**Cordless robotic cleaner for pool floors**

**Who needs it and why**
- Owners of home pools with flat floors want the bottom cleaned without a hose, a floating cable or a pump-room connection.
- They drop it in, collect it later, empty it and charge it.

**What it must do**
- Clean flat floors up to 12 m long, with slopes to 8°, at depths to 3 m.
- Take in dirt over a path at least 90 mm wide and hold back grit of 0.2 mm and larger.
- Hold 0.5 kg of wet leaves and sand.
- Turn back at walls by itself, and cover new ground on each pass. The owner can change its path without tools.
- Run 100 minutes on a charge at 30 W.
- Stop by itself out of the water.

**Handling**
- No larger than 360 × 360 × 180 mm when stored; 3.5 kg at most, dry.
- Lifted out by one hand while still full of water: allow 150 N. It then drains by itself and keeps its catch.
- Emptied and rinsed without tools.

**Environment and standards**
- Chlorinated water up to 30 °C, and full sun on the poolside.
- Electrical parts sealed to IP68 at 3 m.

**Must work with**
- Our present charger: 12.6 V, 1.8 A, with a 5.5 × 2.1 mm plug.

**Volume**
- 60,000 a year for several years. We make components on our own lines and cut our own tools, so dedicated tooling is welcome, and so are pieces that serve in more than one place. Standard items may be bought in.

The designer's answer:

**What the brief comes down to**

- Energy: 30 W × 1.67 h = 50 Wh.
- Pressure: 3 m of water is 0.03 N/mm². On a lid of 108 × 124 mm that is 400 N.
- Lift: 150 N on the handle, so 75 N on each of two pivots and at most 75 N on each of two latches.
- Grip: a flooded robot weighs only a few newtons under water, so the floor gives little traction.

**How it moves and turns back**

1. **Water jets drive it, not wheels.** I ballast it to about 3.9 N under water. On a slimy floor with friction of 0.25, driven wheels could push with 3.9 × 0.25 = 1 N, and would need sealed gearmotors besides the pump. The suction water leaves anyway: 84 L/min at 4.5 kPa is 1.4 kg/s at up to 3 m/s, or 4.2 N at best. I count on 3.8 N, to be proved in a tank.

2. **Two pumps, one running at a time.** One pump with a diverter saves a 175 g motor, but a leaf in the diverter would strand the robot at a wall. With two, the controller stops one and starts the other. Each feeds two grilles at its own end. Acetal flaps, which sink, close the idle ducts.

3. **It rocks to change course.** The side wheels stand 15 mm ahead of the centre of mass. The tail wheel is 31 mm in diameter against 35 for the others, so it hangs 2 mm clear: a rock of 2/139.5, or about 0.8°. The jets push some 50 mm above the drag; even 2 N gives 100 N mm, against 3.9 × 15 = 59 N mm from the weight. Nose first it runs straight. Tail first it rides on a wheel set 5° askew and follows an arc of 139.5/tan 5° = 1.6 m. Both end wheels can be turned by hand by up to 20° either way, in steps of 10°.

**Keeping water out of the drive**

4. **Six 18650 cells, 3S2P.** The 12.6 V charger fixes three in series. One string of 2.5 Ah holds 28 Wh, about 55 minutes. Two hold 55.5 Wh.

5. **One sealed pod in the middle.** Tub and lid are PC-ABS with 3 mm walls. A 3 mm silicone cord lies in a groove 2.3 deep, squeezed by 23 %, with ten screws no more than 49 mm apart. The battery stands between two upright motors 80 mm apart; bay walls 2.4 mm thick at the foot part them.

6. **Motors with shaft seals.** A magnetic coupling would avoid seals but put a bearing in gritty water. Here each impeller runs on its motor's own bearings, and the shaft leaves through two lip seals. It needs about 0.055 N m at 3,000 rpm; the motor is rated at 0.06 N m. There is no gearing.

7. **The seal collar is the heat sink.** At its rated 30 W the motor gives 0.06 × 314 = 19 W at the shaft and 11 W of heat. At half duty and an estimated 6 K/W, the can runs some 33 K above the pool. So the collar is aluminium and its boss stands in the pump's inflow.

**Where the dirt goes**

8. **The hull splits at 58 mm above the floor.** A basket lifted from the top would have to pass pumps and pod. Instead two latches release the top, and the filter lifts out of an open tray. A key at the nose lets filter and dome seat only one way round.

9. **Inlet at the nose, 100 × 25 mm**, with a silicone flap. A closed roof in the filter sends leaves sideways into the tray. The mesh is fabric woven at 180 µm. Its frame has spokes 11 mm deep for 5 kPa across a blinded mesh.

10. **Drains in the nose.** Raised by the handle, the robot hangs nose down by about atan(13/77) = 10°, from its estimated centre of mass. Two 34 mm drains sit there, with 180 µm strainers above and soft flaps below. An air vent at the top lets it flood, so that it sinks.

**Carrying 150 N**

11. **Handle pins**, 3 mm stainless: 75 N at a lever of 5.5 mm, from the middle of the cap's bearing to the middle of the handle's outer wall, gives 156 MPa, three quarters of the yield of annealed 316. The cap takes the pins and passes the load through screws to the dome.

12. **Latches**, acetal: 75 N at 2 mm from the leaf, on a hook 17.7 × 1.64 mm, gives 19 MPa, under a third of acetal's yield of some 62 MPa. The corner at the leaf is drawn sharp, which raises the stress there; it must get a fillet.

**Making it at 60,000 a year**

- Injection moulding for nearly all plastic pieces, with slides for cross holes, windows and undercuts.
- ASA for hull, cap, panels, bands, door and button; PC-ABS for handle and pod; ABS for ducts and filter frame; acetal for wheels, carriers, latches and outlet flaps; glass-filled PP for impellers.
- Silicone, pressed: inlet and drain flaps, diaphragm, socket plug.
- Seal collars die-cast in A380, reamed where the seals sit, then painted.
- Ballast stamped from 4 mm stainless strip.
- One latch serves both sides, one carrier both ends, and one wheel three places.
- Bought: motors, battery, seals, stainless pins and screws, M8 connectors, charging socket, strainers, wheel magnet.

**Leads**

- Battery and motor wires stay in the pod. Those from the tub to the board have loops, long enough to plug with the lid raised.
- Button and charging leads enter by two M8 receptacles of four and three poles, so they can't be swapped.
- The charging contacts stay dead until the controller reads 12 to 13 V there.
- A magnet on the right wheel tells the controller whether the robot is rolling.

**Assembly and service**

1. Fit seals to collars, motors to collars, and these and the board to the lid. Fit battery and receptacles to the tub. Close the pod and leak-test it.
2. Fit side panels, button, light bar and switch to the dome, then the pod from below.
3. From above, fit pump housings, impellers, flaps and covers, then the bands, top panel and handle. Screw the cap down from below.
4. Fit flaps, strainers, scrapers, ballast, carriers and wheels to the tray. Lay in the filter, set the top on and pin the latches.
5. For service the tub comes off downwards while the lid stays in the dome.

**Check against the brief**

- Size: met, 321 × 324 × 162 mm over latches and folded handle.
- Mass: 3.1 kg estimated, within 3.5; to be weighed.
- Run time: 55.5 Wh against 50 Wh, met with new cells only: below 50/55.5 = 90 % of their capacity they fall short, so cells of more than 2.5 Ah must be chosen; to be tested with aged cells.
- Suction path: met, 100 mm.
- Grit of 0.2 mm: the 180 µm mesh and strainers stop it; the filter's clamped rim is to be tested.
- Catch of 0.5 kg: room is about 1.5 L by estimate; to be tested with leaves.
- Slope of 8°: with 0.5 kg of sand aboard it needs about 7 N × sin 8° = 1 N, against 3.8 N expected; to be tested.
- 12 m floors, turning back at walls and new ground on each pass: to be tested. The steering depends on friction, thrust and the catch. With the side wheels 5 mm behind the centre of mass, 3 N of sand lying 60 mm ahead of them, with 20 N mm from the robot's own weight, would outweigh the jets' 3.8 × 50 = 190 N mm, keep the nose wheel down and so lose the arc. So side wheels and scrapers stand 20 mm nearer the nose, to be proved in a tank, empty and with 0.5 kg of sand. A full catch there presses the nose down with 3 × 40 − 3.9 × 15 = 62 N mm and an empty robot its tail with 3.9 × 15 = 59 N mm, both less than the 100 N mm of even a 2 N jet.
- IP68 at 3 m: to be tested.
- Lift of 150 N: pins and hooks stay below yield by the sums above, which leave out the hook's sharp corner. The tray beside its side arches is the spot I trust least; to be load-tested.
- Draining with the catch kept: to be tested.
- Stopping out of water: two sensing pins on the pod make the controller cut the motors; to be tested.
- Path setting and emptying without tools: no tool is needed; the pull on latches and steering tabs is to be tested.
- Charger: met, by a 5.5 × 2.1 mm socket rated at 3 A against 1.8 A, and a 3S pack, full at 3 × 4.2 = 12.6 V.
- Heat, sun and chlorine: the hull is ASA, but the handle is PC-ABS and the latches are acetal; their weathering, and the can temperature in 30 °C water, are to be tested. The collars' A380 contains copper and pits in chlorinated water wherever the paint is broken; a low-copper alloy or a tougher coating has to be settled.
- Volume: moulds and dies suit it, but it isn't shown yet; cavities and cycle times must be worked out, for 180,000 wheels and 240,000 outlet flaps a year among others.

Still open: motor torque has only 8 % in hand, from which the lip seals' friction must come; if that takes more, the impeller must be trimmed. And a clogged filter can lift the pod by an estimated 1.7 mm, which leaves 0.7 mm over the impeller; the lift must be worked out before release, and the pump covers raised if it is greater.

design.py (build123d, millimetres) builds the pieces and their assembly, and ends with product, the parts list, where each made piece names the folder of its shop programs. Its other words: bodies: what moves as one, the first standing still; joins: how the copies of a body hold; joints: a tree, each at 0 in the pose drawn; after: joints that move first; holds_by: the pair that keeps a setting, or hand, or load; stops: copies that meet at the end of a range; rolls: how it runs on the floor; cables: drawn only; order: each copy with the way it comes from, and how far; show: about six seconds of the product at work; comes_out: pulls right out; along: threaded on before the wire is fixed; bends: pressed aside as the other moves; limbs: a latch, tab or flap that bends as part of its piece; yearly: how many are made in a year; spec: the ratings, loads, sizes and flows of such a product; drives: what moves each axis; tools: tool points with their payload. Part 1 of 3:

FILE: design.py
"""Cordless jet-driven pool floor cleaner. The button end is -y; the large shells are drawn about the middle of the floor under the robot."""
import functools
import math

from build123d import *


DRAFT = 1.0
PIN_DRAFT = 0.6
PLAY = 0.3
SIDES = (1, -1)
KNURL_L = 4  # on every axle and hinge pin
SCREW_D, PILOT_D, CLEAR_D, BOSS_D = 2.9, 2.3, 3.3, 6.4  # thread-forming screws

# Hull: dome and tray meet on one full oval
HULL_X, HULL_Y, HULL_FULLNESS = 157.5, 162, 2.11
BOTTOM_Z, SEAM_Z, DECK_Z = 8, 58, 112
DOME_BEND, DOME_CENTRE_Z = 52, 54
TRAY_BEND, TRAY_CENTRE_Z = 38, 60
WALL = 3.2
REBATE, LEDGE_W, LAP_GAP, LEDGE_Z, TONGUE_Z = 2.2, 2.2, 0.35, 52, 55  # the rebate that takes filter and dome
KEY_W, KEY_TAPER, KEY_PLAY = 8, 10, 0.2  # at the nose: filter and dome seat only the right way round
SHIELD, SHIELD_DEPTH = [(-72, 110, 0), (-48.5, 74, 7), (48.5, 74, 7), (72, 110, 0)], 1.5
SIDE_PANEL = [(0, 64.4), (-35, 64.2), (-60, 65), (-86, 68.5), (-105, 77), (-110, 85), (-106.5, 93), (-93, 100), (-67, 101.7), (-32, 100.8),
              (5, 99.3), (40, 98.2), (75, 96.5), (98, 93.8), (108.5, 88), (109, 80), (95, 70.8), (74, 66.8), (40, 65)]
SIDE_PANEL_T = 1.5
PANEL_PEGS, PANEL_PEG_D = [(-88, 84), (-42, 82), (42, 82), (88, 82)], 2.6

# Top cap, bands, top panel and handle
CREST_Y, CREST_Z, RIDGE_R, CROWN_R, FLANK_LEAN = -100, 160, 1700, 420, 3
CAP_ROWS = [(-104, 121, 14), (-82, 124, 14), (-60, 126, 15), (-38, 127.5, 16), (-16, 128, 18), (6, 127.5, 20.5),  # y, half width, shoulder radius
            (28, 126, 23.5), (50, 122.5, 27), (72, 116, 30), (94, 105, 29), (116, 91, 25), (138, 75, 20)]
CAP_FOOT_Z, CAP_WALL, CAP_BROW = 96, 2.7, 0.9
FRONT_COURSE = [(0, -132.3, 75), (88.4, -34.2, 83), (140, -24.2, 0)]  # corners and radii of the band's wave
REAR_COURSE = [(0, 158, 86), (82, 82.5, 45), (140, 82, 0)]  # its lower edge
NOSE_Y = -95.3
BAND_T = 2.2
BAND_TONGUES = {-1: (46, 100), 1: (30, 84)}
GRILLE_BROW, SLAT_PITCH, SLOT_W = 3.5, 5.4, 2
GRILLES = {-1: (67, 109.5, 116.5), 1: (65, 97, 114.3)}  # inner and outer x, and sill
OVAL_Y, OVAL_X, OVAL_L = 17.5, 66.8, 90.5
OVAL_CORNERS = {-1: (7, 33, 56), 1: (13, 38, 50.5)}  # centre and radius, front and rear
HANDLE_W, HANDLE_ROWS = 17, [(10, 155.5), (30, 155.5), (50, 156.5), (70, 160), (90, 162), (110, 162)]  # y and height of its crown
HANDLE_RISE = (44, 84, 154)  # its underside climbs between these y to this height
HANDLE_WALL = 3.6
PIVOT_Y, PIVOT_Z, HANDLE_HUB_R, HANDLE_SWING = 24, 143, 6.3, 96
TROUGH_Y, TROUGH_Z, PANEL_T = 13.2, 136.4, 2
PIN_D, HANDLE_PIN_L = 3, 24
CAP_SCREWS = [(44, -68, TROUGH_Z - PANEL_T), (81, 20, TROUGH_Z - PANEL_T), (29, 111.5, 127)]  # x, y, top of the dome's well
WELL_FLOOR = 2.5
AIR_VENT_W, AIR_VENT_GAP = 20, 1.3  # at the highest point of cap and panel

# Charge door
DOOR_X, DOOR_Z0, DOOR_Z1, DOOR_R = 31.3, 114.5, 152.3, 3
DOOR_AXIS_Y, DOOR_AXIS_Z, DOOR_LUG_X, DOOR_EAR_X, DOOR_PIN_D, DOOR_PIN_L, DOOR_SWING = -92.6, 149.5, 10, 20, 2, 30, 100
POCKET_Y, SOCKET_Z, SOCKET_D, SOCKET_FLANGE, SOCKET_BORE, NAIL_NOTCH, PEG_L = -83, 124, 12, 3, 5.6, 1.2, 4

# Button, light bar and the switch under them
BUTTON_Y, BUTTON_Z, BUTTON_D, BUTTON_TILT = -134.6, 107.5, 22, 28
LIGHT_Y, LIGHT_W, LIGHT_T, LIGHT_R = -116.5, 26.5, 3.2, 120
SWITCH_Y, SWITCH_D, SWITCH_Z0, SWITCH_Z1, SWITCH_BOARD_Z = -127, 42, 72, 86.8, 77.4
SWITCH_H, SWITCH_GAP, SWITCH_EAR_T, WEB_T = 5, 0.5, 3.2, 0.7  # the tact switch trips after 1 mm of the button's 1.4
SWITCH_EARS = [(s * x, y) for x, y in ((26, 5), (22, -12)) for s in SIDES]  # ahead of and behind the middle of the diaphragm
SWITCH_BOARD_HOLES = [(s * 12, 0) for s in SIDES]
DIAPHRAGM_PIPS = [(s * 8.5, BUTTON_Y) for s in SIDES]
GUIDE_Z, RIM_T, BUTTON_FOOT_Z, BUTTON_FLANGE = 88, 1.5, 88.9, 1.5  # the guide squeezes the diaphragm's rim by a fifth

# Latches
LATCH_W, LATCH_Z0, LATCH_Z1, LATCH_T, LATCH_LIP = 62, 35.3, 78.5, 2.4, 3.5  # the lip curls off the hull for a fingertip
LATCH_X, LATCH_Z, LATCH_PIN_L, LATCH_SWING = 150.4, 39.5, 70, 60
KEEPER_X, KEEPER_Z, HOOK_W, HOOK_T, BARB = 143, 69, 18, 1.5, 1.7

# Running gear
# The robot rocks by 0.8 degrees on its side wheels, so that only one end wheel is down. The jets push some 50 mm above the drag, 2 N x 50 = 100 N mm,
# and tip it onto the wheel that leads: nose first it runs straight, tail first on an arc of 1.6 m, so that each pass takes new ground.
WHEEL_D, WHEEL_W, WHEEL_CROWN, AXLE_D, AXLE_L = 35, 22, 0.6, 4, 35
CARRIER_Y, STEER, STEER_STEP = 135.5, 20, 10  # tail carrier and steering steps
TAIL_LIFT, TAIL_SET = 2, 5  # the tail's rack is turned by half a step, so that no setting retraces the nose's track
SIDE_WHEEL_X, SIDE_WHEEL_Y = 110, -4  # 15 mm ahead of the robot's weight, so that a full catch of sand can't keep the nose down
HUB_D, MAGNET = 9, (24, 7)  # the ring magnet on the right wheel's hub tells the controller that the robot is rolling
ARCH_Z, ARCH_FLARE, END_ARCH, SIDE_ARCH = 44, 2, (40.5, 100), (44, 88)  # half width and inner end of the wheel arches
FORK_Z, FORK_T, STEM_D, INDEX_R, TAB_W, TAB_GRIP = 41.5, 3, 8, 27, 8, 10

# Underside
INLET_Y, INLET_W, INLET_L, INLET_Z = -70, 100, 25, 16
INLET_STUDS, INLET_HINGE = [(x, -19.5) for x in (-27, 0, 27)], -15.5
DRAINS = [(s * 74, INLET_Y) for s in SIDES]  # in the nose, which hangs lowest from the handle
DRAIN_D, DRAIN_BAR, DRAIN_STUDS, DRAIN_HINGE = 34, 2.4, [(s * 9, 25.5) for s in SIDES], 21
STRAINER_D, STRAINER_RIM, STRAINER_H = 40, 1, 13
STUD_D, FLAP_T, INLET_LEAF_T = 3.4, 1.5, 3
SCRAPERS = [(s * 28, SIDE_WHEEL_Y) for s in SIDES]  # between the side wheels, which keep them off the floor on a crest too
SCRAPER_L, SCRAPER_T, BLADE_T = 38, 2, 1.2
BALLASTS, BALLAST, BALLAST_Z, BALLAST_HOLES, BALLAST_HOLE_D = [(s * 66, 24) for s in SIDES], (35, 138, 4), 19.5, [(0, 39), (0, -51)], 5  # flooded, the robot weighs 3.9 N
MESH_T, MESH_INSET, FILTER_T, CUP_GAP = 0.3, 4.5, 2, 2.6
FILTER_RIM, SPOKE_T, SPOKE_H, HOOP_R, HOOP_H = 5.5, 2.4, 11, 120, 7  # with the mesh blinded, 0.05 bar bends the longest spoke with 9 MPa

# Sealed pod and pumps
POD_Y, POD_X, POD_L, POD_R, POD_WALL = 20, 54, 62, 14, 3
POD_Z0, POD_Z1, LID_T, FLANGE_T, FLANGE_W = 29, 96.5, 3, 4.2, 8
CORD, GROOVE_W, GROOVE_DEPTH, GROOVE_AT = 3, 4, 2.3, 3.8
POD_SCREWS = [(s * (POD_X + 10.5), y) for s in SIDES for y in (-49, 0, 49)] + [(s * 22, e * (POD_L + 10.5)) for s in SIDES for e in SIDES]
POD_EARS = [(s * 50, e * (POD_L + 14)) for s in SIDES for e in SIDES]
PORTS_Y, PORT_Z, PORT_D, PORT_L, GASKET_T, GASKET_SQUEEZE = (-34, -13), 72, 8, 9, 1, 0.2  # M8 receptacles to IEC 61076-2-104
PORT_HEX, PLUG_D, PLUG_L = 3, 10, 32
PUMP_SPAN = 40
MOTOR_D, MOTOR_L, MOTOR_Z, MOTOR_PILOT, MOTOR_HOLES = 36, 50, 88, 13, 25  # RS-545 can and face
SHAFT_D, SHAFT_L, SHAFT_FLAT, TERMINAL_Y = 3.175, 34, 0.5, 12
COLLAR_T, COLLAR_D, COLLAR_H, COLLAR_EARS, COLLAR_CORD, LIP_SEAL_D, LIP_SEAL_H = 3, 16, 17, 24, 2, 10, 4
BATTERY, BATTERY_X, BATTERY_Z, PAD = (69, 38, 56), -16, 34, (56, 30, 10)
BAY_T, BAY_Z, BAY_SLOT = 2.4, 76, 14
BOARD, BOARD_R, BOARD_X, BOARD_Z, BOARD_T = (100, 32), 3, 36, 84.6, 1.6
BOARD_HOLES = [(-45, 11), (45, 11), (0, 11)]
BOARD_SOCKETS = {"battery": (0, -9), "front motor": (-32, -9), "rear motor": (32, -9), "charge": (-36, 3), "button": (-14, 3), "water": (34, 11)}
SWITCH_BOARD_D, SWITCH_PADS_Y = 36, 14.5
WATER_PINS, WATER_PIN_D, WATER_PIN_L, PIN_CORD, PIN_GROOVE = [(x, 55) for x in (26, 39)], 3, 11, 1.5, 2
IMPELLER_D, EYE_D, BLADES, BLADE_GAP = 46, 34, 4, 1.5
DUCT_T, DUCT_H = 1.8, 16
SKIRT_H, SKIRT_T, SKIRT_GAP, COVER_RISE = 8, 1.6, 0.5, 1.5
DUCT_Y0, DUCT_Y1, FLAP_X, FLAP_SWING = -10, 24, 47, 90
VOLUTE = {-1: [(40, DUCT_Y0, 5), (22, -31, 26), (-12, -27, 20), (-24, DUCT_Y0, 4)], 1: [(-38, DUCT_Y1, 10), (-16, 32, 30), (8, 28, 20), (20, 17, 3), (30, DUCT_Y1, 8)]}
MOUTHS, MOUTH_GAP = {-1: (68, 104), 1: (66, 96)}, 0.4  # inner and outer x of the front and rear ducts, which end this close behind their grilles
PUMP_POSTS = [(s * 57, y) for s in SIDES for y in (DUCT_Y0 - 7.5, DUCT_Y1 + 7.5)]
CABLE_HOLE, CABLE_HOLE_D, CABLE_D, VENTS = (0, -60), 12, 4, [(-22, -66), (0, 104)]

BUTTON_TRAVEL = BUTTON_FOOT_Z - SWITCH_Z1 - WEB_T
DUCT_Z0 = DECK_Z + DUCT_T
DUCT_Z1 = DUCT_Z0 + DUCT_H
SWITCH_LEAD_Z = SWITCH_BOARD_Z - CABLE_D / 2 - 0.4
FLAP_Z = DUCT_Z1 - 1.7
LID_Z1 = POD_Z1 + LID_T
STEM_Z = ARCH_Z + WALL + 0.2
AXLE_Z = WHEEL_D / 2
CUP_Z = POD_Z0 - CUP_GAP - FILTER_T - LEDGE_Z
AT_FILTER = Location((0, 0, LEDGE_Z))
AT_CARRIERS = [Location((0, -CARRIER_Y, 0)), Location((0, CARRIER_Y, 0), (0, 0, 180 + TAIL_SET))]
PUMPS = [Location((0, POD_Y - PUMP_SPAN, 0)), Location((0, POD_Y + PUMP_SPAN, 0), (0, 0, 180))]
HALF_TURNS = [Location((0, 0, 0)), Location((0, 0, 0), (0, 0, 180))]
ALONG_X = Plane.YZ  # u = y, v = z, height = x
ALONG_Y = Plane(origin=(0, 0, 0), x_dir=(1, 0, 0), z_dir=(0, -1, 0))  # u = x, v = z, height = -y


# ---------------------------------------------------------------- drafted forms


def slope(degrees):
    return math.tan(math.radians(degrees))


def outline(corners, grow=0.0, height=0.0):
    """A closed outline through corners (u, v, radius), grown all round."""
    points = [Vector(u, v, height) for u, v, _ in corners]
    hand = math.copysign(1, sum(a.cross(b).Z for a, b in zip(points, points[1:] + points[:1])))
    marks = []
    for k, (point, (_, _, radius)) in enumerate(zip(points, corners)):
        arrive, leave = (point - points[k - 1]).normalized(), (points[(k + 1) % len(points)] - point).normalized()
        turn = math.atan2(arrive.cross(leave).Z, arrive.dot(leave))
        out = (arrive + leave).cross(Vector(0, 0, hand)).normalized()
        point, convex = point + out * (grow / math.cos(turn / 2)), math.copysign(1, turn * hand)
        radius = max(radius + convex * grow, 0.3) if radius else 0
        reach, sag = radius * abs(math.tan(turn / 2)), radius * (1 / math.cos(turn / 2) - 1)
        marks.append((point - arrive * reach, point - out * (convex * sag), point + leave * reach, radius))
    edges = []
    for before, (start, middle, end, radius) in zip(marks[-1:] + marks, marks):
        edges += [Edge.make_line(before[2], start)] + ([Edge.make_three_point_arc(start, middle, end)] if radius else [])
    return Wire(edges)


def rectangle(u, v, width, length, radius=0.0):
    return [(u + a * width / 2, v + b * length / 2, radius) for a, b in ((1, -1), (1, 1), (-1, 1), (-1, -1))]


def prism(corners, root, tip, grow=0.0, draft=DRAFT, on=Plane.XY):
    """An outline raised from height root, where it has its size, to height tip; it narrows by the draft."""
    if not draft:
        return Solid.extrude(Face(on * outline(corners, grow, root)), on.z_dir * (tip - root))
    return Solid.make_loft([on * outline(corners, grow, root), on * outline(corners, grow - abs(tip - root) * slope(draft), tip)], ruled=True)


def post(u, v, d, root, tip, draft=PIN_DRAFT, on=Plane.XY):
    """A boss or core pin of diameter d at its tip, which widens by the draft toward its root."""
    length = abs(tip - root)
    seat = Plane(origin=on.from_local_coords((u, v, root)), z_dir=on.z_dir * math.copysign(1, tip - root))
    return Solid.make_cone(d / 2 + length * slope(draft), d / 2, length, seat) if draft else Solid.make_cylinder(d / 2, length, seat)


def slab(x0, x1, y0, y1, z0, z1):
    return Solid.make_box(abs(x1 - x0), abs(y1 - y0), abs(z1 - z0), Plane((min(x0, x1), min(y0, y1), min(z0, z1))))


def pilot(u, v, mouth, floor, d=PILOT_D):
    """A cored hole for a thread-forming screw, with its lead-in."""
    return post(u, v, d + 0.1 - 2 * abs(floor - mouth) * slope(PIN_DRAFT), mouth, floor).fuse(post(u, v, d, mouth, mouth + math.copysign(0.4, floor - mouth), 45))


def hull_oval(inset, z):
    """The full oval of the hull at height z."""
    points, count, half_x, half_y = [], 32, HULL_X - inset, HULL_Y - inset
    for k in range(count):
        angle = 2 * math.pi * (k + 0.5) / count + math.pi / 2
        r = (abs(math.cos(angle) / half_x) ** HULL_FULLNESS + abs(math.sin(angle) / half_y) ** HULL_FULLNESS) ** (-1 / HULL_FULLNESS)
        points.append((r * math.cos(angle), r * math.sin(angle), z))
    return Wire([Edge.make_spline(points, periodic=True, parameters=list(range(count + 1)))])


def both_sides(shapes):
    return [turn * shape for turn in HALF_TURNS for shape in shapes]


def with_mirror(shapes):
    return [*shapes, *(shape.mirror(Plane.YZ) for shape in shapes)]


# ---------------------------------------------------------------- the skin


def hull_band(inset0, z0, inset1, z1):
    """A straight-sided slice of the hull's oval."""
    return Solid.make_loft([hull_oval(inset, z) for inset, z in ((inset0, z0), (inset1, z1))], ruled=True)


def hull_rings(bend, centre_z, end_z, depth, start_z):
    """Inset, height and steepness along the quarter ellipse that leads from the seam to the deck or the bottom."""
    rise = end_z - centre_z - depth * math.copysign(1, end_z - centre_z)
    at_seam = bend * math.sqrt(1 - ((SEAM_Z - centre_z) / (end_z - centre_z)) ** 2)
    first, last = math.asin((start_z - centre_z) / rise), math.radians(87)
    angles = [first + (last - first) * k / 11 for k in range(12)]
    return [(at_seam - (bend - depth) * math.cos(t), centre_z + rise * (1 if t == angles[-1] else math.sin(t)), math.cos(t)) for t in angles]


@functools.cache
def dome_skin(depth=0.0, start_z=SEAM_Z):
    """The dome as one solid, depth under its outer face."""
    return Solid.make_loft([hull_oval(inset, z) for inset, z, _ in hull_rings(DOME_BEND, DOME_CENTRE_Z, DECK_Z, depth, start_z)])


@functools.cache
def tray_skin(depth=0.0, start_z=SEAM_Z):
    return Solid.make_loft([hull_oval(inset, z) for inset, z, _ in hull_rings(TRAY_BEND, TRAY_CENTRE_Z, BOTTOM_Z, depth, start_z)])


def hull_key(grow=0.0):
    """The tapered key in the tray's rebate, or grown, its notch in filter and dome."""
    foot, top = KEY_W / 2, KEY_W / 2 - (SEAM_Z - LEDGE_Z) * slope(KEY_TAPER)
    face = [(-foot, LEDGE_Z - 0.6, 0), (foot, LEDGE_Z - 0.6, 0), (top, SEAM_Z - 0.6, 1), (-top, SEAM_Z - 0.6, 1)]
    depth = prism(rectangle(0, -HULL_Y, 2 * KEY_W, 2 * (REBATE + LEDGE_W - 0.4)), LEDGE_Z - 1, SEAM_Z, 3 * grow)
    return prism(face, HULL_Y - REBATE + 0.7, HULL_Y - 8, grow, 0, ALONG_Y) & depth


def crown_z(x, y):
    return CREST_Z - RIDGE_R + math.sqrt((RIDGE_R - CROWN_R + math.sqrt(CROWN_R**2 - x * x)) ** 2 - (y - CREST_Y) ** 2)


@functools.cache
def crown(depth=0.0):
    """All that lies under the doubly curved top of cap and panel."""
    top, centre = CREST_Z - depth, CREST_Z - CROWN_R
    edge = centre + math.sqrt((CROWN_R - depth) ** 2 - 100**2)
    section = Wire([Edge.make_three_point_arc((-100, CREST_Y, edge), (0, CREST_Y, top), (100, CREST_Y, edge)),
                    *Wire.make_polygon([(100, CREST_Y, edge), (100, CREST_Y, 90), (-100, CREST_Y, 90), (-100, CREST_Y, edge)], close=False).edges()])
    return Solid.revolve(Face(section), 10, Axis((0, CREST_Y, CREST_Z - RIDGE_R), (-1, 0, 0)))


@functools.cache
def cap_skin(depth=0.0):
    """The cap as one solid, depth under its outer face: a crown, two shoulders and two flanks."""
    sections, lean, foot = [], math.radians(FLANK_LEAN), CAP_FOOT_Z - depth
    for y, half, shoulder in CAP_ROWS:
        centre = crown_z(0, y) - CROWN_R
        x = half - shoulder - (centre + CROWN_R - 2 * shoulder - CAP_FOOT_Z) * math.tan(lean)
        tilt = math.asin(x / (CROWN_R - shoulder))
        z, r = centre + (CROWN_R - shoulder) * math.cos(tilt), shoulder - depth
        arc = [(x + r * math.cos(t), z + r * math.sin(t)) for t in (lean, (lean + math.pi / 2 - tilt) / 2, math.pi / 2 - tilt)]
        right = [Vector(u, y, v) for u, v in [(arc[0][0] + (arc[0][1] - foot) * math.tan(lean), foot), *arc]]
        left = [Vector(-p.X, p.Y, p.Z) for p in right[::-1]]
        sections.append(Wire([Edge.make_line(*right[:2]), Edge.make_three_point_arc(*right[1:]), Edge.make_three_point_arc(right[3], (0, y, centre + CROWN_R - depth), left[0]),
                              Edge.make_three_point_arc(*left[:3]), Edge.make_line(*left[2:]), Edge.make_line(left[3], right[0])]))
    return Solid.make_loft(sections)


def course(end):
    """The corners of the front (-1) or rear (1) band, from left to right."""
    half = FRONT_COURSE if end < 0 else REAR_COURSE
    return [(-x, y, r) for x, y, r in half[:0:-1]] + half


@functools.cache
def cap_plan(inset, draft=0.0):
    """All that lies between the two bands."""
    return prism(course(-1) + course(1)[::-1], CREST_Z + 5, CAP_FOOT_Z - 8, -inset, -draft)


@functools.cache
def band_strip(end, inset0, inset1):
    """An upright wall along a band."""
    corners = course(end) + [(HULL_X, PIVOT_Y, 0), (-HULL_X, PIVOT_Y, 0)]
    wall = prism(corners, CAP_FOOT_Z - 8, CREST_Z + 5, -inset0, 0) - prism(corners, CAP_FOOT_Z - 9, CREST_Z + 6, -inset1, 0)
    return wall & slab(-134, 134, PIVOT_Y + end * 30, end * HULL_Y, 0, 2 * CREST_Z)


def top_outline(inset, z):
    """The oval of top panel and handle: tangent arcs for sides, corners and ends."""
    edges = []
    for end, (x, y, r) in OVAL_CORNERS.items():
        corner = Vector(x, y)
        side = Vector(((OVAL_X - r) ** 2 - corner.length**2) / (2 * (OVAL_X - r - x)), 0)
        tip = Vector(0, ((OVAL_L - r) ** 2 - corner.length**2) / (2 * (OVAL_L - r - y)))
        ways = [Vector(1, 0), (corner - side).normalized(), (corner - tip).normalized(), Vector(0, 1)]
        arcs = [(side, OVAL_X - side.X), (corner, r), (tip, OVAL_L - tip.Y)]
        for s in SIDES:
            for (centre, radius), a, b in zip(arcs, ways, ways[1:]):
                points = [centre + way * (radius - inset) for way in (a, (a + b).normalized(), b)]
                edges.append(Edge.make_three_point_arc(*[(s * p.X, OVAL_Y + end * p.Y, z) for p in points]))
    return Wire(edges)


def top_oval(inset, root, tip, draft=PIN_DRAFT):
    if not draft:
        return Solid.extrude(Face(top_outline(inset, root)), (0, 0, tip - root))
    return Solid.make_loft([top_outline(inset, root), top_outline(inset + abs(tip - root) * slope(draft), tip)], ruled=True)


def side_panel_prism(grow, x0=95, x1=HULL_X + 45):
    """The outline of the right side panel, drawn out along x."""
    line = Edge.make_spline([(x0, y, z) for y, z in SIDE_PANEL], periodic=True)
    points = [line.position_at(k / 90) + Vector(1, 0, 0).cross(line.tangent_at(k / 90)) * grow for k in range(90)]
    return Solid.extrude(Face(Wire([Edge.make_spline(points, periodic=True)])), (x1 - x0, 0, 0))


def button_oval(grow, root, tip, draft=1.6):
    """The round button, as its upright guide sees it."""
    rings = [(grow, root), (grow - abs(tip - root) * slope(draft), tip)]
    return Solid.make_loft([Wire([Edge.make_ellipse(BUTTON_D / 2 + g, BUTTON_D / 2 * math.cos(math.radians(BUTTON_TILT)) + g, Plane((0, BUTTON_Y, z)))]) for g, z in rings], ruled=True)


def light_strip(width, thick, z0, z1):
    """An upright strip on the arc of the light bar."""
    outer, inner = (post(0, LIGHT_Y + LIGHT_R, 2 * LIGHT_R + s * thick, z0, z1, 0) for s in SIDES)
    return (outer - inner) & slab(-width / 2, width / 2, 2 * LIGHT_Y, LIGHT_Y + LIGHT_R, z0, z1)


def wells():
    return [(s * x, y, z) for x, y, z in CAP_SCREWS for s in SIDES]


def pump_posts():
    return [tuple((place * Location((x, y, 0))).position)[:2] for place in PUMPS for x, y in PUMP_POSTS]


def band_tongues(end, grow=0.0):
    """Where the tongues are by which a band stands in the deck."""
    return [slab(s * (x - 4 - grow), s * (x + 4 + grow), PIVOT_Y, end * HULL_Y, DECK_Z - 5 - grow, DECK_Z + 1) for x in BAND_TONGUES[end] for s in SIDES]


# ---------------------------------------------------------------- dome and what it carries


def keeper_window():
    return prism(rectangle(0, KEEPER_Z + 13, HOOK_W + 5, 26.4, 1.5), HULL_X + 5, KEEPER_X - 8, draft=PIN_DRAFT, on=ALONG_X)


def panel_pegs(d):
    return [post(y, z, d, HULL_X + 5, 112, on=ALONG_X) for y, z in PANEL_PEGS]


def make_dome():
    under, buried = DECK_Z - WALL, dome_skin(WALL - 0.6, SEAM_Z + 1)
    shield_floor = Solid.make_loft([hull_oval(inset + SHIELD_DEPTH * min(1, (105 - z) / 12) / max(steep, 0.6), z)
                                    for inset, z, steep in hull_rings(DOME_BEND, DOME_CENTRE_Z, DECK_Z, 0, SEAM_Z)[:9]])
    hung = [post(x, POD_Y + y, BOSS_D, DECK_Z, LID_Z1) for x, y in POD_EARS] + [post(x, SWITCH_Y + y, BOSS_D, DECK_Z, SWITCH_Z1) for x, y in SWITCH_EARS]
    hung.append(button_oval(BUTTON_FLANGE + 2.3, DECK_Z, GUIDE_Z))
    with BuildPart() as dome:
        add(dome_skin())
        # tongue that enters the tray and clamps the filter, with the notch of the key
        add(hull_band(REBATE + LAP_GAP, TONGUE_Z, REBATE + LAP_GAP - 0.15, SEAM_Z + 0.5))
        add(dome_skin(WALL, TONGUE_Z - 0.2) & hull_band(REBATE + LEDGE_W - 0.1, TONGUE_Z - 1, REBATE + LEDGE_W + 0.9, DECK_Z), mode=Mode.SUBTRACT)
        add(hull_key(KEY_PLAY), mode=Mode.SUBTRACT)
        # shield relief on the nose, and the beds of the side panels
        add(prism(SHIELD, 105, HULL_Y + 5, draft=0, on=ALONG_Y) & slab(-80, 80, -HULL_Y - 9, 0, SEAM_Z, 106) - shield_floor, mode=Mode.SUBTRACT)
        # ledges that the latches hook over
        add(both_sides([prism(rectangle((KEEPER_X + HULL_X - 3) / 2, 0, HULL_X - 3 - KEEPER_X, HOOK_W), KEEPER_Z + 0.5, KEEPER_Z - 2.4, draft=0)]))
        add(with_mirror([side_panel_prism(0) - dome_skin(SIDE_PANEL_T)]), mode=Mode.SUBTRACT)
        add(with_mirror([keeper_window(), *panel_pegs(PANEL_PEG_D - 0.05)]), mode=Mode.SUBTRACT)
        # bosses for pod and switch, and the button's guide
        add([boss & buried for boss in hung])
        add([pilot(x, POD_Y + y, LID_Z1, under - 1) for x, y in POD_EARS] + [pilot(x, SWITCH_Y + y, SWITCH_Z1, SWITCH_Z1 + 10.6) for x, y in SWITCH_EARS], mode=Mode.SUBTRACT)
        add([button_oval(0.8, GUIDE_Z - 1, DECK_Z + 1), button_oval(BUTTON_FLANGE + 0.35, GUIDE_Z - 1, BUTTON_FOOT_Z + 1.6)], mode=Mode.SUBTRACT)
        add(light_strip(LIGHT_W + 0.3, LIGHT_T + 0.3, under - 3, DECK_Z + 1), mode=Mode.SUBTRACT)
        # screw wells for the cap, posts for the pumps
        add([post(x, y, 11, under - 4, z, DRAFT) - dome_skin(WALL - 0.6, SEAM_Z + 1) for x, y, z in wells()])
        add([post(x, y, 7, under - 5, z - WELL_FLOOR, DRAFT) for x, y, z in wells()] + [post(x, y, CLEAR_D, z - 3, z + 1, 0) for x, y, z in wells()], mode=Mode.SUBTRACT)
        add([post(x, y, BOSS_D, DECK_Z - 1, DUCT_Z1) for x, y in pump_posts()])
        add([pilot(x, y, DUCT_Z1, DECK_Z + 1) for x, y in pump_posts()], mode=Mode.SUBTRACT)
        # pump inlets, cable way, air vents and the slots of the bands
        add([place * post(0, 0, EYE_D + 2 * DUCT_T + 2 * PLAY, under - 1, DECK_Z + 1, 0) for place in PUMPS], mode=Mode.SUBTRACT)
        add([post(*CABLE_HOLE, CABLE_HOLE_D, under - 1, DECK_Z + 1, 0)] + [post(x, y, 3, under - 1, DECK_Z + 1, 0) for x, y in VENTS], mode=Mode.SUBTRACT)
        add([band_strip(end, -0.2, BAND_T + 0.2) & tongue for end in SIDES for tongue in band_tongues(end, 0.2)], mode=Mode.SUBTRACT)
    return dome.part


@functools.cache
def make_right_panel():
    with BuildPart() as panel:
        add(side_panel_prism(-0.2))
        add(dome_skin(), mode=Mode.INTERSECT)
        add(dome_skin(SIDE_PANEL_T - 0.04, SEAM_Z - 1), mode=Mode.SUBTRACT)
        # pegs that locate it while its solvent cement sets, and the slot for the latch's hook
        add([(peg & dome_skin(0.7)) - dome_skin(WALL + 2) for peg in panel_pegs(PANEL_PEG_D)])
        add(prism(rectangle(0, KEEPER_Z + 1.9, HOOK_W + 4, 7.8, 1.5), HULL_X + 5, KEEPER_X, draft=0, on=ALONG_X), mode=Mode.SUBTRACT)
    return panel.part


def make_left_panel():
    return mirror(make_right_panel(), about=Plane.YZ)


def air_vent(inset0, inset1, depth, grow=0.0):
    """A slot through the front of the oval, up to depth under the crown: without it the robot would hold enough air to float."""
    half = AIR_VENT_W / 2 + grow
    wall = top_oval(inset0, TROUGH_Z - 5, CREST_Z + 2) - top_oval(inset1, TROUGH_Z - 6, CREST_Z + 3)
    return wall & prism(rectangle(0, OVAL_Y - OVAL_L, 2 * half, 20), TROUGH_Z - 4, CREST_Z + 1) & crown(depth)


def make_cap():
    buried = crown(CAP_WALL - 0.8)
    pin_end = OVAL_X - HANDLE_W - 0.6 + HANDLE_PIN_L + PLAY
    bosses = [post(x, y, BOSS_D - 0.4, CREST_Z, z + PANEL_T * (y < PIVOT_Y)) for x, y, z in wells()]
    bearing = prism(rectangle((OVAL_X + pin_end + 2.6) / 2, PIVOT_Y, pin_end + 1.4 - OVAL_X, 8, 0.6), CREST_Z - 8, TROUGH_Z)
    # ribs behind the upper edges of the bands
    ribs = [band_strip(end, BAND_T + 0.2, BAND_T + 1.8) & slab(s * x - 4, s * x + 4, 0, end * HULL_Y, 0, CREST_Z) for end, x in ((-1, 58), (1, 58)) for s in SIDES]
    with BuildPart() as cap:
        add(cap_skin())
        add(cap_skin(CAP_WALL), mode=Mode.SUBTRACT)
        add(cap_plan(-CAP_BROW + 0.3, PIN_DRAFT), mode=Mode.INTERSECT)
        add(dome_skin(-0.1), mode=Mode.SUBTRACT)
        # rim of the oval, bearings of the handle and screw bosses
        add([solid & buried for solid in [top_oval(-2.5, CREST_Z, TROUGH_Z), *with_mirror([bearing]), *bosses]])
        add([(rib & buried) - crown(CAP_WALL + 2.8) for rib in ribs])
        add(top_oval(-0.1, TROUGH_Z - 1, CREST_Z + 1), mode=Mode.SUBTRACT)
        add(air_vent(-3.5, 1, CAP_WALL + 0.3), mode=Mode.SUBTRACT)
        notch = [(PIVOT_Y - 1.75, TROUGH_Z - 1, 0), (PIVOT_Y + 1.75, TROUGH_Z - 1, 0), (PIVOT_Y + 1.62, PIVOT_Z + 1.62, 1.6), (PIVOT_Y - 1.62, PIVOT_Z + 1.62, 1.6)]
        add(with_mirror([prism(notch, OVAL_X - 2, pin_end, draft=0, on=ALONG_X)]), mode=Mode.SUBTRACT)
        add([pilot(x, y, z + PANEL_T * (y < PIVOT_Y), crown_z(x, y) - 2.2) for x, y, z in wells()], mode=Mode.SUBTRACT)
    return cap.part


def panel_room(wall):
    """The hollow under the top panel: wide ahead of the handle, narrow between its arms."""
    z0 = TROUGH_Z - PANEL_T - 1
    ahead = top_oval(PLAY + wall, z0, CREST_Z + 1) & prism(rectangle(0, TROUGH_Y - wall - 60, 160, 120), z0 - 1, CREST_Z + 2, draft=PIN_DRAFT)
    return ahead.fuse(top_oval(HANDLE_W + 1.1 + wall, z0, CREST_Z + 1)) & crown(wall)


def make_top_panel():
    base = TROUGH_Z - PANEL_T
    ears = [(x, y) for x, y, _ in wells() if y < PIVOT_Y]
    trough = prism(rectangle(0, TROUGH_Y + 60.3, 160, 120), TROUGH_Z, CREST_Z + 2, draft=-PIN_DRAFT) - top_oval(HANDLE_W + 1.1, TROUGH_Z - 1, CREST_Z + 3)
    with BuildPart() as panel:
        add(top_oval(0.15, base + 1, CREST_Z + 1))
        add(crown(), mode=Mode.INTERSECT)
        add(trough, mode=Mode.SUBTRACT)
        # flange and ears that the cap's screws clamp, and the rests of the handle and its pins
        add(top_oval(-2.2, base, TROUGH_Z, draft=0))
        with BuildSketch(Plane.XY.offset(base)):
            for x, y in ears:
                SlotCenterPoint((0.85 * x, OVAL_Y + 0.85 * (y - OVAL_Y)), (x, y), 12)
        extrude(amount=PANEL_T)
        add(with_mirror([prism(rectangle(OVAL_X + 3, PIVOT_Y, 5, 3), base + 1, PIVOT_Z - PIN_D / 2 - 0.1)]))
        add(with_mirror([post(OVAL_X - HANDLE_W / 2 - 1, HANDLE_RISE[0] - 7, 14, base + 1, PIVOT_Z - HANDLE_HUB_R, 0)]))
        add(panel_room(CAP_WALL), mode=Mode.SUBTRACT)
        add([post(x, y, CLEAR_D, base - 1, TROUGH_Z + 1, 0) for x, y in ears], mode=Mode.SUBTRACT)
        # air vent, which opens in the seam against the cap
        add([air_vent(-0.2, CAP_WALL + 1.5, CAP_WALL + 0.3), air_vent(-0.1, AIR_VENT_GAP, -0.5, -0.5)], mode=Mode.SUBTRACT)
    return panel.part


def handle_side(grow=0.0):
    """The handle seen from the side: round about its pivot, and lifted at the grip for finger and hook."""
    front, low = PIVOT_Y - HANDLE_HUB_R, PIVOT_Z - HANDLE_HUB_R
    y0, y1, high = HANDLE_RISE
    side = [(front, low, HANDLE_HUB_R - 0.1), (y0, low, 20), (y1, high, 30), (130, high, 0), (130, CREST_Z + 8, 0), (front + 0.4, CREST_Z + 8, 0)]
    return prism(side, -80, 80, grow, 0, ALONG_X)


def handle_form(wall=0.0):
    """The U of the handle under its crown, or with a wall the channel that is cored into it from below."""
    z0, sag = PIVOT_Z - HANDLE_HUB_R - 1 - bool(wall), CROWN_R - math.sqrt(CROWN_R**2 - 75**2)
    ring = top_oval(0.4 + wall, z0, CREST_Z + 5, DRAFT) - top_oval(HANDLE_W + 0.75 - wall, z0 - 1, CREST_Z + 6, -DRAFT)
    top = Solid.make_loft([Wire([Edge.make_three_point_arc((-75, y, z - wall - sag), (0, y, z - wall), (75, y, z - wall - sag)),
                                 *Wire.make_polygon([(75, y, z - wall - sag), (75, y, 120), (-75, y, 120), (-75, y, z - wall - sag)], close=False).edges()]) for y, z in HANDLE_ROWS])
    return ring & top & prism(rectangle(0, PIVOT_Y + 48, 160, 102), z0 - 1, CREST_Z + 6, draft=PIN_DRAFT) if wall else ring & top


def handle_pin_holes():
    return with_mirror([post(PIVOT_Y, PIVOT_Z, PIN_D - 0.05, OVAL_X + 5, OVAL_X - HANDLE_W - 3, 0, ALONG_X)])


def handle_ends():
    """All that lies behind the rounded ends of the handle, which follow its crown."""
    front, top = PIVOT_Y - HANDLE_HUB_R, HANDLE_ROWS[0][1]
    side = [(front - 2.5, 120, 0), (front + 1.2, top - 0.7, 4), (front + 60, top + 16, 0), (130, top + 16, 0), (130, 120, 0)]
    axis = Axis((0, 0, top - CROWN_R), (0, 1, 0))
    return Solid.revolve(Face(ALONG_X * outline(side)), 24, axis).rotate(axis, -12)


def make_handle():
    ribs = [Location((0, OVAL_Y + 30, 0), (0, 0, turn)) * prism(rectangle(0, 45, 2.2, 60), CREST_Z + 3, PIVOT_Z - 9, draft=0.55) for turn in (-80, -48, -16, 16, 48, 80)]
    with BuildPart() as handle:
        add(handle_form())
        top = handle.faces().filter_by(GeomType.BSPLINE).sort_by(SortBy.AREA)[-1]
        fillet(top.edges().filter_by(lambda edge: edge.center().Y > HANDLE_ROWS[0][0] + 1), 1)
        add(handle_side(), mode=Mode.INTERSECT)
        add(handle_ends(), mode=Mode.INTERSECT)
        # cored from below, with cross ribs
        add(handle_form(HANDLE_WALL).cut(*ribs), mode=Mode.SUBTRACT)
        add(handle_pin_holes(), mode=Mode.SUBTRACT)
    return handle.part


def grille(end):
    """The slanted slots of both grilles of a band."""
    (_, y0, _), (x, y, _), (x2, y2, _) = FRONT_COURSE if end < 0 else REAR_COURSE
    x0, x1, sill = GRILLES[end]
    brows = [(x1, y + (y2 - y) * (x1 - x) / (x2 - x)), (x0, y0 + (y - y0) * x0 / x)]
    window = [(x0, sill), (x1, sill), *((u, crown_z(u, v) - CAP_WALL - GRILLE_BROW) for u, v in brows)]
    with BuildSketch(ALONG_Y) as slots:
        with Locations((x1, sill + 2.5)), GridLocations(0, SLAT_PITCH, 1, 31):
            Rectangle(160, SLOT_W, rotation=45)
        Polygon(*window, align=None, mode=Mode.INTERSECT)
    return with_mirror([Solid.extrude(face, (0, end * HULL_Y, 0)) for face in slots.sketch.faces() if face.area > 3])


def band_body(end):
    return (band_strip(end, 0, BAND_T) & cap_skin(CAP_WALL + 0.1)) - dome_skin().cut(*band_tongues(end))


def door_opening(grow, y0, y1, draft=0.0):
    return prism(rectangle(0, (DOOR_Z0 + DOOR_Z1 + 0.5) / 2, 2 * DOOR_X, DOOR_Z1 + 0.5 - DOOR_Z0, DOOR_R), -y0, -y1, grow, draft, ALONG_Y)


def door_pin_hole(d, x0, x1):
    return post(DOOR_AXIS_Y, DOOR_AXIS_Z, d, x0, x1, 0, ALONG_X)


def lug_core(grow=0.0):
    return prism(rectangle(0, DOOR_AXIS_Z + 1.6, 2 * DOOR_LUG_X - 4.4, 3.8, 0.6), -POCKET_Y - 3, -DOOR_AXIS_Y - 2.2, grow, on=ALONG_Y)


def make_front_band():
    reach = DOOR_AXIS_Y - NOSE_Y - 0.1
    lug = [(NOSE_Y + 0.1, DOOR_AXIS_Z - reach, reach - 0.1), (POCKET_Y + 1, DOOR_AXIS_Z - reach - 0.2, 0), (POCKET_Y + 1, DOOR_Z1 + 1.6, 0), (NOSE_Y + 0.1, DOOR_Z1 + 1.6, 0)]
    lug_width = prism(rectangle(0, DOOR_AXIS_Z, 2 * DOOR_LUG_X, 20), -POCKET_Y - 1.5, 1 - NOSE_Y, 0.1, PIN_DRAFT, ALONG_Y)
    slots = grille(-1)
    with BuildPart() as band:
        add(band_body(-1))
        add(slots, mode=Mode.SUBTRACT)
        # pocket of the charging socket
        add(door_opening(PLAY + 2.05, NOSE_Y, POCKET_Y + 2, DRAFT) & cap_plan(1))
        add(door_opening(PLAY + 0.1, NOSE_Y - 1, POCKET_Y, PIN_DRAFT), mode=Mode.SUBTRACT)
        add(post(0, SOCKET_Z, SOCKET_D + 0.2, -POCKET_Y + 1, -POCKET_Y - 3, 0, ALONG_Y), mode=Mode.SUBTRACT)
        # lug on which the door hangs, cored from behind
        add(prism(lug, -DOOR_EAR_X, DOOR_EAR_X, draft=0, on=ALONG_X) & lug_width & cap_plan(0.05))
        add([lug_core(), door_pin_hole(DOOR_PIN_D - 0.04, -DOOR_LUG_X - 1, DOOR_LUG_X + 1)], mode=Mode.SUBTRACT)
    return band.part


def make_rear_band():
    slots = grille(1)
    with BuildPart() as band:
        add(band_body(1))
        add(slots, mode=Mode.SUBTRACT)
    return band.part


def make_charge_door():
    leaf = prism(rectangle(0, (DOOR_Z0 + DOOR_Z1) / 2, 2 * DOOR_X, DOOR_Z1 - DOOR_Z0, DOOR_R), -POCKET_Y, HULL_Y, draft=0, on=ALONG_Y)
    ears = with_mirror([door_pin_hole(5, DOOR_LUG_X, DOOR_EAR_X) & cap_plan(0.3)])
    with BuildPart() as door:
        add(band_strip(-1, 0, BAND_T - 0.2) & leaf)
        add(ears)
        add(slab(-DOOR_LUG_X - PLAY, DOOR_LUG_X + PLAY, -HULL_Y, POCKET_Y, DOOR_AXIS_Z - 3.1, CREST_Z), mode=Mode.SUBTRACT)
        add(door_pin_hole(DOOR_PIN_D + 0.2, -DOOR_X, DOOR_X), mode=Mode.SUBTRACT)
        # the two nicks are drawn out along the pin's way in
        add(with_mirror([slab(DOOR_LUG_X + 2.8, DOOR_X, -HULL_Y, DOOR_AXIS_Y, DOOR_AXIS_Z - 1.3, DOOR_AXIS_Z + 1.3)]), mode=Mode.SUBTRACT)
        # notch for a fingernail, and the barbed peg that carries the socket's plug
        add(prism(rectangle(0, DOOR_Z0, 14, 2 * NAIL_NOTCH, 1), -POCKET_Y, HULL_Y, draft=0, on=ALONG_Y), mode=Mode.SUBTRACT)
        barb = -NOSE_Y - BAND_T - PEG_L
        add([post(0, SOCKET_Z, 3, -NOSE_Y - 1, barb, 0, ALONG_Y), post(0, SOCKET_Z, 2.6, barb, barb - 1.5, 15, ALONG_Y)])
    return door.part


def button_face(depth=0.0):
    """All that lies over the button's slanted face, or over a plane depth under it."""
    return Location((0, BUTTON_Y, BUTTON_Z), (BUTTON_TILT, 0, 0)) * slab(-30, 30, -30, 30, -depth, 30)


def button_drain(grow=0.0):
    """The notch in the button's foot that lets the water out."""
    return prism(rectangle(0, BUTTON_Y + BUTTON_D / 2, 4, 10), BUTTON_FOOT_Z - 1, BUTTON_FOOT_Z + 3, grow, 3)


def make_button():
    with BuildPart() as button:
        add(button_oval(0.45, BUTTON_FOOT_Z + 1, DECK_Z + 6))
        add(button_face(), mode=Mode.SUBTRACT)
        fillet(button.faces().filter_by(GeomType.PLANE).sort_by(Axis.Z)[-1].edges(), 1)
        # flange, hollow and stem
        add(button_oval(BUTTON_FLANGE, BUTTON_FOOT_Z, BUTTON_FOOT_Z + 1.6, 0))
        add(button_oval(-1.2, BUTTON_FOOT_Z - 1, DECK_Z + 6) - button_face(1.8), mode=Mode.SUBTRACT)
        add(button_drain(), mode=Mode.SUBTRACT)
        add(post(0, BUTTON_Y, 3, BUTTON_Z - 1.2, BUTTON_FOOT_Z))
    return button.part


def make_light_bar():
    shoulder = DECK_Z - WALL - 1
    with BuildPart() as bar:
        add(light_strip(LIGHT_W, LIGHT_T, shoulder, DECK_Z + 0.1))
        add(light_strip(LIGHT_W + 4, LIGHT_T, SWITCH_Z1, shoulder))  # light guide
    return bar.part


# ---------------------------------------------------------------- tray and running gear


def arches(grow=0.0):
    """The four wheel arches, open below and to the rim."""
    solids = []
    for turn, (half, inner) in ((0, END_ARCH), (90, SIDE_ARCH)):
        rings = [outline([(w - 4, -y, 10), (4 - w, -y, 10), (-w - 8, -HULL_Y - 20, 0), (w + 8, -HULL_Y - 20, 0)], grow, z)
                 for w, y, z in ((half + ARCH_FLARE, inner - 1, BOTTOM_Z - 2), (half, inner, ARCH_Z + grow))]
        solids.append(Location((0, 0, 0), (0, 0, turn)) * Solid.make_loft(rings, ruled=True))
    return both_sides(solids)


def inlet_throat(grow=0.0):
    return prism(rectangle(0, INLET_Y, INLET_W, INLET_L, 4), INLET_Z + (grow == 0), BOTTOM_Z - 1 + 2 * (grow > 0), grow, -2)


def stud_pocket(grow=0.0):
    return prism(rectangle(0, INLET_Y + INLET_STUDS[0][1] - 1, 66, 10, 2), INLET_Z - 2 * (grow == 0), BOTTOM_Z - 1 + 2 * (grow > 0), grow, -DRAFT)

def side_axle_hole():
    return post(SIDE_WHEEL_Y, AXLE_Z, AXLE_D - 0.05, SIDE_WHEEL_X + AXLE_L, SIDE_WHEEL_X - AXLE_L / 2, 0, ALONG_X)


def lug_pin_hole():
    return post(LATCH_X, LATCH_Z, PIN_D - 0.05, -LATCH_W / 2 - 6, LATCH_W / 2 + 6, 0, ALONG_Y)


def carrier_seat():
    """About a carrier's stem: thrust ring, the rack that sets its angle, and its two stops."""
    rack = [Location((0, 0, 0), (0, 0, (k - 2.5) * STEER_STEP)) * prism(rectangle(0, INDEX_R, 2.2, 6), ARCH_Z + 1, FORK_Z + PLAY, draft=2) for k in range(6)]
    stop = math.radians(STEER) + math.asin((TAB_W / 2 + 1.58) / (INDEX_R - 6))
    stops = [post(s * (INDEX_R - 6) * math.sin(stop), (INDEX_R - 6) * math.cos(stop), 3.1, ARCH_Z + 1, FORK_Z - 2.5) for s in SIDES]
    return [post(0, 0, STEM_D + 6, ARCH_Z + 1, FORK_Z), *rack, *stops]


def make_tray():
    floor = BOTTOM_Z + WALL
    rib = [(SIDE_WHEEL_Y + y, z, r) for y, z, r in ((-13, ARCH_Z + 1, 0), (-6.5, AXLE_Z - 5.5, 5), (6.5, AXLE_Z - 5.5, 5), (13, ARCH_Z + 1, 0))]
    ribs = [prism(rib, SIDE_WHEEL_X + s * (WHEEL_W / 2 - 1), SIDE_WHEEL_X + s * (WHEEL_W / 2 + 6), draft=0, on=ALONG_X) & prism(rectangle(SIDE_WHEEL_X + s * (WHEEL_W / 2 + 2), SIDE_WHEEL_Y, 3.4, 40), ARCH_Z + 2, BOTTOM_Z, draft=PIN_DRAFT) for s in SIDES]
    lug = [(LATCH_X - 9, ARCH_Z + 1, 0), (LATCH_X - 5, LATCH_Z - 4.6, 4), (LATCH_X + 3.2, LATCH_Z - 4.6, 4), (LATCH_X + 3.35, LEDGE_Z - 0.5, 0), (LATCH_X + 2, LEDGE_Z - 0.5, 0), (LATCH_X + 0.5, ARCH_Z + 1, 0)]
    lugs = [prism(lug, s * (LATCH_W / 2), s * (LATCH_W / 2 + 6), draft=0, on=ALONG_Y) & prism(rectangle(LATCH_X, -s * (LATCH_W / 2 + 2.4), 40, 4.3), LEDGE_Z, 30, draft=PIN_DRAFT) for s in SIDES]
    ballast_posts = [(x + u, y + v) for x, y in BALLASTS for u, v in BALLAST_HOLES]
    with BuildPart() as tray:
        add(tray_skin())
        add(arches(), mode=Mode.SUBTRACT)
        add(both_sides(lugs))
        add((tray_skin(WALL, LEDGE_Z + 1) & hull_band(REBATE + LEDGE_W, LEDGE_Z + 2, REBATE + LEDGE_W + 0.8, BOTTOM_Z)).cut(*arches(WALL)), mode=Mode.SUBTRACT)
        add(hull_band(REBATE, LEDGE_Z, REBATE - 0.15, SEAM_Z + 1), mode=Mode.SUBTRACT)
        add(hull_key())
        add(with_mirror(ribs) + [place * solid for place in AT_CARRIERS for solid in carrier_seat()])
        add([place * post(0, 0, STEM_D + PLAY, FORK_Z - 1, ARCH_Z + 4, 0) for place in AT_CARRIERS] + with_mirror([side_axle_hole(), lug_pin_hole()]), mode=Mode.SUBTRACT)
        # inlet chimney with the seat of its flap
        add([inlet_throat(2), stud_pocket(2)])
        add([inlet_throat(), stud_pocket()], mode=Mode.SUBTRACT)
        add([post(x, INLET_Y + y, STUD_D, INLET_Z - 3, INLET_Z + 1, 0) for x, y in INLET_STUDS], mode=Mode.SUBTRACT)
        # drain windows with the seats of their strainers, stud holes and scraper slots
        add([post(x, y, STRAINER_D + 0.1, floor + 1, floor - STRAINER_RIM, DRAFT) for x, y in DRAINS], mode=Mode.SUBTRACT)
        with BuildSketch(Plane.XY.offset(BOTTOM_Z)):
            with Locations(*DRAINS):
                Circle(DRAIN_D / 2)
                with PolarLocations(0, 2, 45, 180):
                    Rectangle(DRAIN_D + 1, DRAIN_BAR, mode=Mode.SUBTRACT)
                with Locations(*DRAIN_STUDS):
                    Circle(STUD_D / 2)
            with Locations(*SCRAPERS):
                Rectangle(SCRAPER_L - 6, SCRAPER_T + 0.1)
        extrude(amount=WALL, mode=Mode.SUBTRACT)
        # posts for the ballast
        add([post(x, y, 8.4, floor - 1, BALLAST_Z) for x, y in ballast_posts])
        add([pilot(x, y, BALLAST_Z, floor - 1.3, 3.4) for x, y in ballast_posts], mode=Mode.SUBTRACT)
    return tray.part


def latch_form(gap):
    """All that lies within gap of the latch's bed: upright below the seam, leaning with the dome above it, and curling off it above the hook."""
    curl = lambda z: LATCH_LIP * (max(z - KEEPER_Z + 3, 0) / (LATCH_Z1 - KEEPER_Z + 3)) ** 2
    rings = [(-gap - (SEAM_Z - z) * slope(DRAFT), z) for z in (14, 22, 31, 40, 49)] + [(inset - curl(z), z) for inset, z, _ in hull_rings(DOME_BEND, DOME_CENTRE_Z, DECK_Z, -gap, SEAM_Z)[:5]]
    return Solid.make_loft([hull_oval(inset, z) for inset, z in rings])


def latch_pin_hole():
    return post(LATCH_X, LATCH_Z, PIN_D + 0.25, -LATCH_W / 2 - 1, LATCH_W / 2 + 1, 0, ALONG_Y)


def make_latch():
    face = [(LATCH_W / 2, LATCH_Z0, 1.5), (LATCH_W / 2, LATCH_Z1, 6), (-LATCH_W / 2, LATCH_Z1, 6), (-LATCH_W / 2, LATCH_Z0, 1.5)]
    swing = math.radians(LATCH_SWING)
    tail, nape = (LATCH_X - (ARCH_Z - LATCH_Z - rise * math.cos(swing)) / math.sin(swing) for rise in (-3, 3.8))
    cheek = [(HULL_X + 3, LATCH_Z0 + 0.1, 0), (HULL_X + 3, LATCH_Z + 4, 0), (nape, LATCH_Z + 3.8, 3.6), (tail, LATCH_Z - 3, 0), (tail, LATCH_Z0 + 0.4, 0)]
    cheeks = [prism(cheek, s * (LATCH_W / 2 - 3.4), s * (LATCH_W / 2 - 0.4), draft=0, on=ALONG_Y) & prism(rectangle(-s * (LATCH_W / 2 - 1.9), LATCH_Z, 2.9, 20), HULL_X + 4, tail - 1, draft=PIN_DRAFT, on=ALONG_X) for s in SIDES]
    # the hook bears on the ledge's outer edge, 4 mm outside the pin, so that the tray's weight draws the latch shut
    root, low, tip = KEEPER_Z + 0.05, KEEPER_Z + 0.3, KEEPER_X - 5
    hook = [(HULL_X + 3, root, 0), (HULL_X + 3, low + HOOK_T, 0), (tip, root + HOOK_T, 0.6), (tip, low + 0.1, 0), (KEEPER_X - 1.9, low - BARB, 0), (KEEPER_X - 0.9, low - BARB, 0), (KEEPER_X - 0.1, low, 0)]
    hook = prism(hook, -HOOK_W / 2, HOOK_W / 2, draft=0, on=ALONG_Y) & prism(rectangle(0, KEEPER_Z, HOOK_W - 0.1, 20), HULL_X + 4, tip - 1, draft=DRAFT, on=ALONG_X)
    with BuildPart() as latch:
        add(prism(face, KEEPER_X, HULL_X + 8, draft=0, on=ALONG_X))
        add(latch_form(PLAY + LATCH_T), mode=Mode.INTERSECT)
        add(latch_form(PLAY), mode=Mode.SUBTRACT)
        fillet(latch.faces().filter_by(GeomType.BSPLINE).sort_by(Axis.X)[-1].edges(), 1)
        # the crease that carries the hull's seam across the latch
        add(slab(KEEPER_X, HULL_X + 8, -LATCH_W, LATCH_W, SEAM_Z - 0.3, SEAM_Z + 0.3) - latch_form(PLAY + LATCH_T - 0.35), mode=Mode.SUBTRACT)
        # cheeks whose slanted backs end the swing, and the barbed hook
        add([solid & latch_form(PLAY + 1) for solid in [*cheeks, hook]])
        add(latch_pin_hole(), mode=Mode.SUBTRACT)
    return latch.part


def wheel_form(d):
    half, rim, hub = WHEEL_W / 2, d / 2, HUB_D / 2 - 0.12
    with BuildPart() as wheel:
        with BuildSketch():
            with BuildLine():
                Polyline((0, AXLE_D / 2 + 0.12), (half, AXLE_D / 2 + 0.22), (half, hub - 0.05), (1.1, hub + 0.04), (1.1, rim - 3), (half, rim - 2.8), (half, rim - WHEEL_CROWN - 0.8), (half - 0.8, rim - WHEEL_CROWN))
                mirror(about=Plane.YZ)
                ThreePointArc((half - 0.8, rim - WHEEL_CROWN), (0, rim), (0.8 - half, rim - WHEEL_CROWN))
            make_face()
            chamfer(vertices().filter_by(lambda v: 1 < abs(v.X) < 2), 0.6)
        revolve(axis=Axis.X)
    return wheel.part


def make_wheel():
    with BuildPart() as wheel:
        add(wheel_form(WHEEL_D))
        # crush ribs, which grip the brittle magnet without bursting it
        with BuildSketch(ALONG_X):
            with PolarLocations(HUB_D / 2 - 0.3, 3):
                Circle(0.5)
        extrude(amount=2 + MAGNET[1], both=True, taper=PIN_DRAFT)
    return wheel.part


def make_tail_wheel():
    return wheel_form(WHEEL_D - 2 * TAIL_LIFT)


def carrier_axle_hole():
    return post(0, AXLE_Z, AXLE_D - 0.05, -AXLE_L, AXLE_L, 0, ALONG_X)


def make_carrier():
    gap, half = WHEEL_W / 2 + PLAY, 12.5
    under, outside = FORK_Z - FORK_T, gap + FORK_T + 0.5
    arm = [(-half + 0.6, FORK_Z, 0), (-half, 7.5, 9), (half, 7.5, 9), (half - 0.6, FORK_Z, 0)]
    with BuildPart() as carrier:
        add(prism(arm, -outside, outside, draft=0, on=ALONG_X))
        add(prism(rectangle(0, 0, 2 * gap, 40), under, 0, draft=-PIN_DRAFT), mode=Mode.SUBTRACT)
        add(with_mirror([post(0, AXLE_Z, 11.5, outside - 1, AXLE_L / 2 + 0.2, 3, ALONG_X)]))
        chamfer(carrier.edges().filter_by(GeomType.CIRCLE).filter_by(lambda edge: abs(edge.arc_center.X) > AXLE_L / 2), 0.7)
        add(carrier_axle_hole(), mode=Mode.SUBTRACT)
        # stem, and the springy tab whose tooth stands in the tray's rack
        add(post(0, 0, STEM_D - 0.1, FORK_Z, STEM_Z))
        add(pilot(0, 0, STEM_Z, under - 1), mode=Mode.SUBTRACT)
        add(prism(rectangle(0, (10 + INDEX_R + 6) / 2, TAB_W, INDEX_R + 6 - 10, 1.5), FORK_Z - 1.8, FORK_Z, draft=0))
        add(prism(rectangle(0, INDEX_R, 2, 4, 0.4), FORK_Z - 1, FORK_Z + 1.4, draft=2))
        # grip by which a finger draws the tab down
        add(prism(rectangle(0, INDEX_R + 4, TAB_W - 1, 2, 0.6), FORK_Z - 1, FORK_Z - TAB_GRIP))
    return carrier.part


def studded(flap_z, studs, grip):
    """Pull-through studs on a soft flap; grip is the wall that they pass, up (+) or down (-)."""
    way = math.copysign(1, grip)
    return [solid for x, y in studs for solid in (post(x, y, STUD_D, flap_z, flap_z + grip, 0), post(x, y, 2, flap_z + grip, flap_z + grip + 2.4 * way, 28))]


def make_inlet_flap():
    with BuildPart() as flap:
        with BuildSketch() as plan:
            with Locations((0, -5)):
                RectangleRounded(INLET_W + 4, INLET_L + 14, 3)
        extrude(amount=FLAP_T)
        # the leaf is thicker than its hinge: it spans the inlet under the water of a lifted robot
        with BuildSketch(Plane.XY.offset(FLAP_T)):
            add(plan.sketch)
            with Locations((0, INLET_HINGE + 1)):
                Rectangle(2 * INLET_W, INLET_L, align=(Align.CENTER, Align.MAX), mode=Mode.SUBTRACT)
        extrude(amount=INLET_LEAF_T - FLAP_T)
        add(slab(-INLET_W, INLET_W, INLET_HINGE - 1, INLET_HINGE + 1, -1, FLAP_T - 0.8), mode=Mode.SUBTRACT)
        add(studded(0, INLET_STUDS, -2))
    return flap.part


def make_drain_flap():
    with BuildPart() as flap:
        with BuildSketch():
            Circle(STRAINER_D / 2)
            with Locations((0, DRAIN_HINGE - 4)):
                RectangleRounded(28, 25, 3)
        extrude(amount=-FLAP_T)
        add(slab(-DRAIN_D, DRAIN_D, DRAIN_HINGE - 1, DRAIN_HINGE + 1, 1, 0.8 - FLAP_T), mode=Mode.SUBTRACT)
        add(studded(0, DRAIN_STUDS, WALL))
    return flap.part


def make_scraper():
    t, top = SCRAPER_T / 2, BOTTOM_Z + WALL
    with BuildPart() as scraper:
        with BuildSketch(ALONG_X):
            Polygon((0.4, 0.5), (BLADE_T / 2, BOTTOM_Z - 1.5), (2.8, BOTTOM_Z - 1.5), (2.8, BOTTOM_Z), (-2.8, BOTTOM_Z), (-2.8, BOTTOM_Z - 1.5), (-BLADE_T / 2, BOTTOM_Z - 1.5), (-0.4, 0.5), align=None)
        extrude(amount=SCRAPER_L / 2, both=True)
        with BuildSketch(ALONG_X):
            Polygon((t, BOTTOM_Z), (t, top), (t + 0.7, top), (0.5, top + 3), (-0.5, top + 3), (-t - 0.7, top), (-t, top), (-t, BOTTOM_Z), align=None)
        extrude(amount=SCRAPER_L / 2 - 3.1, both=True)
    return scraper.part


def make_ballast():
    with BuildPart() as ballast:
        with BuildSketch():
            RectangleRounded(*BALLAST[:2], 4)
            with Locations(*BALLAST_HOLES):
                Circle(BALLAST_HOLE_D / 2, mode=Mode.SUBTRACT)
        extrude(amount=BALLAST[2])
    return ballast.part


def filter_cup(grow, root, tip, draft=DRAFT):
    """The well in the filter into which the pod hangs."""
    return prism(rectangle(0, POD_Y, 2 * POD_X, 2 * POD_L, POD_R), root, tip, POD_WALL + CUP_GAP + grow, draft)


def make_filter_mesh():
    with BuildPart() as mesh:
        add(Solid.extrude(Face(hull_oval(MESH_INSET, 0)), (0, 0, MESH_T)))
        add(filter_cup(FILTER_T + 1.5, -1, 1, 0), mode=Mode.SUBTRACT)
    return mesh.part
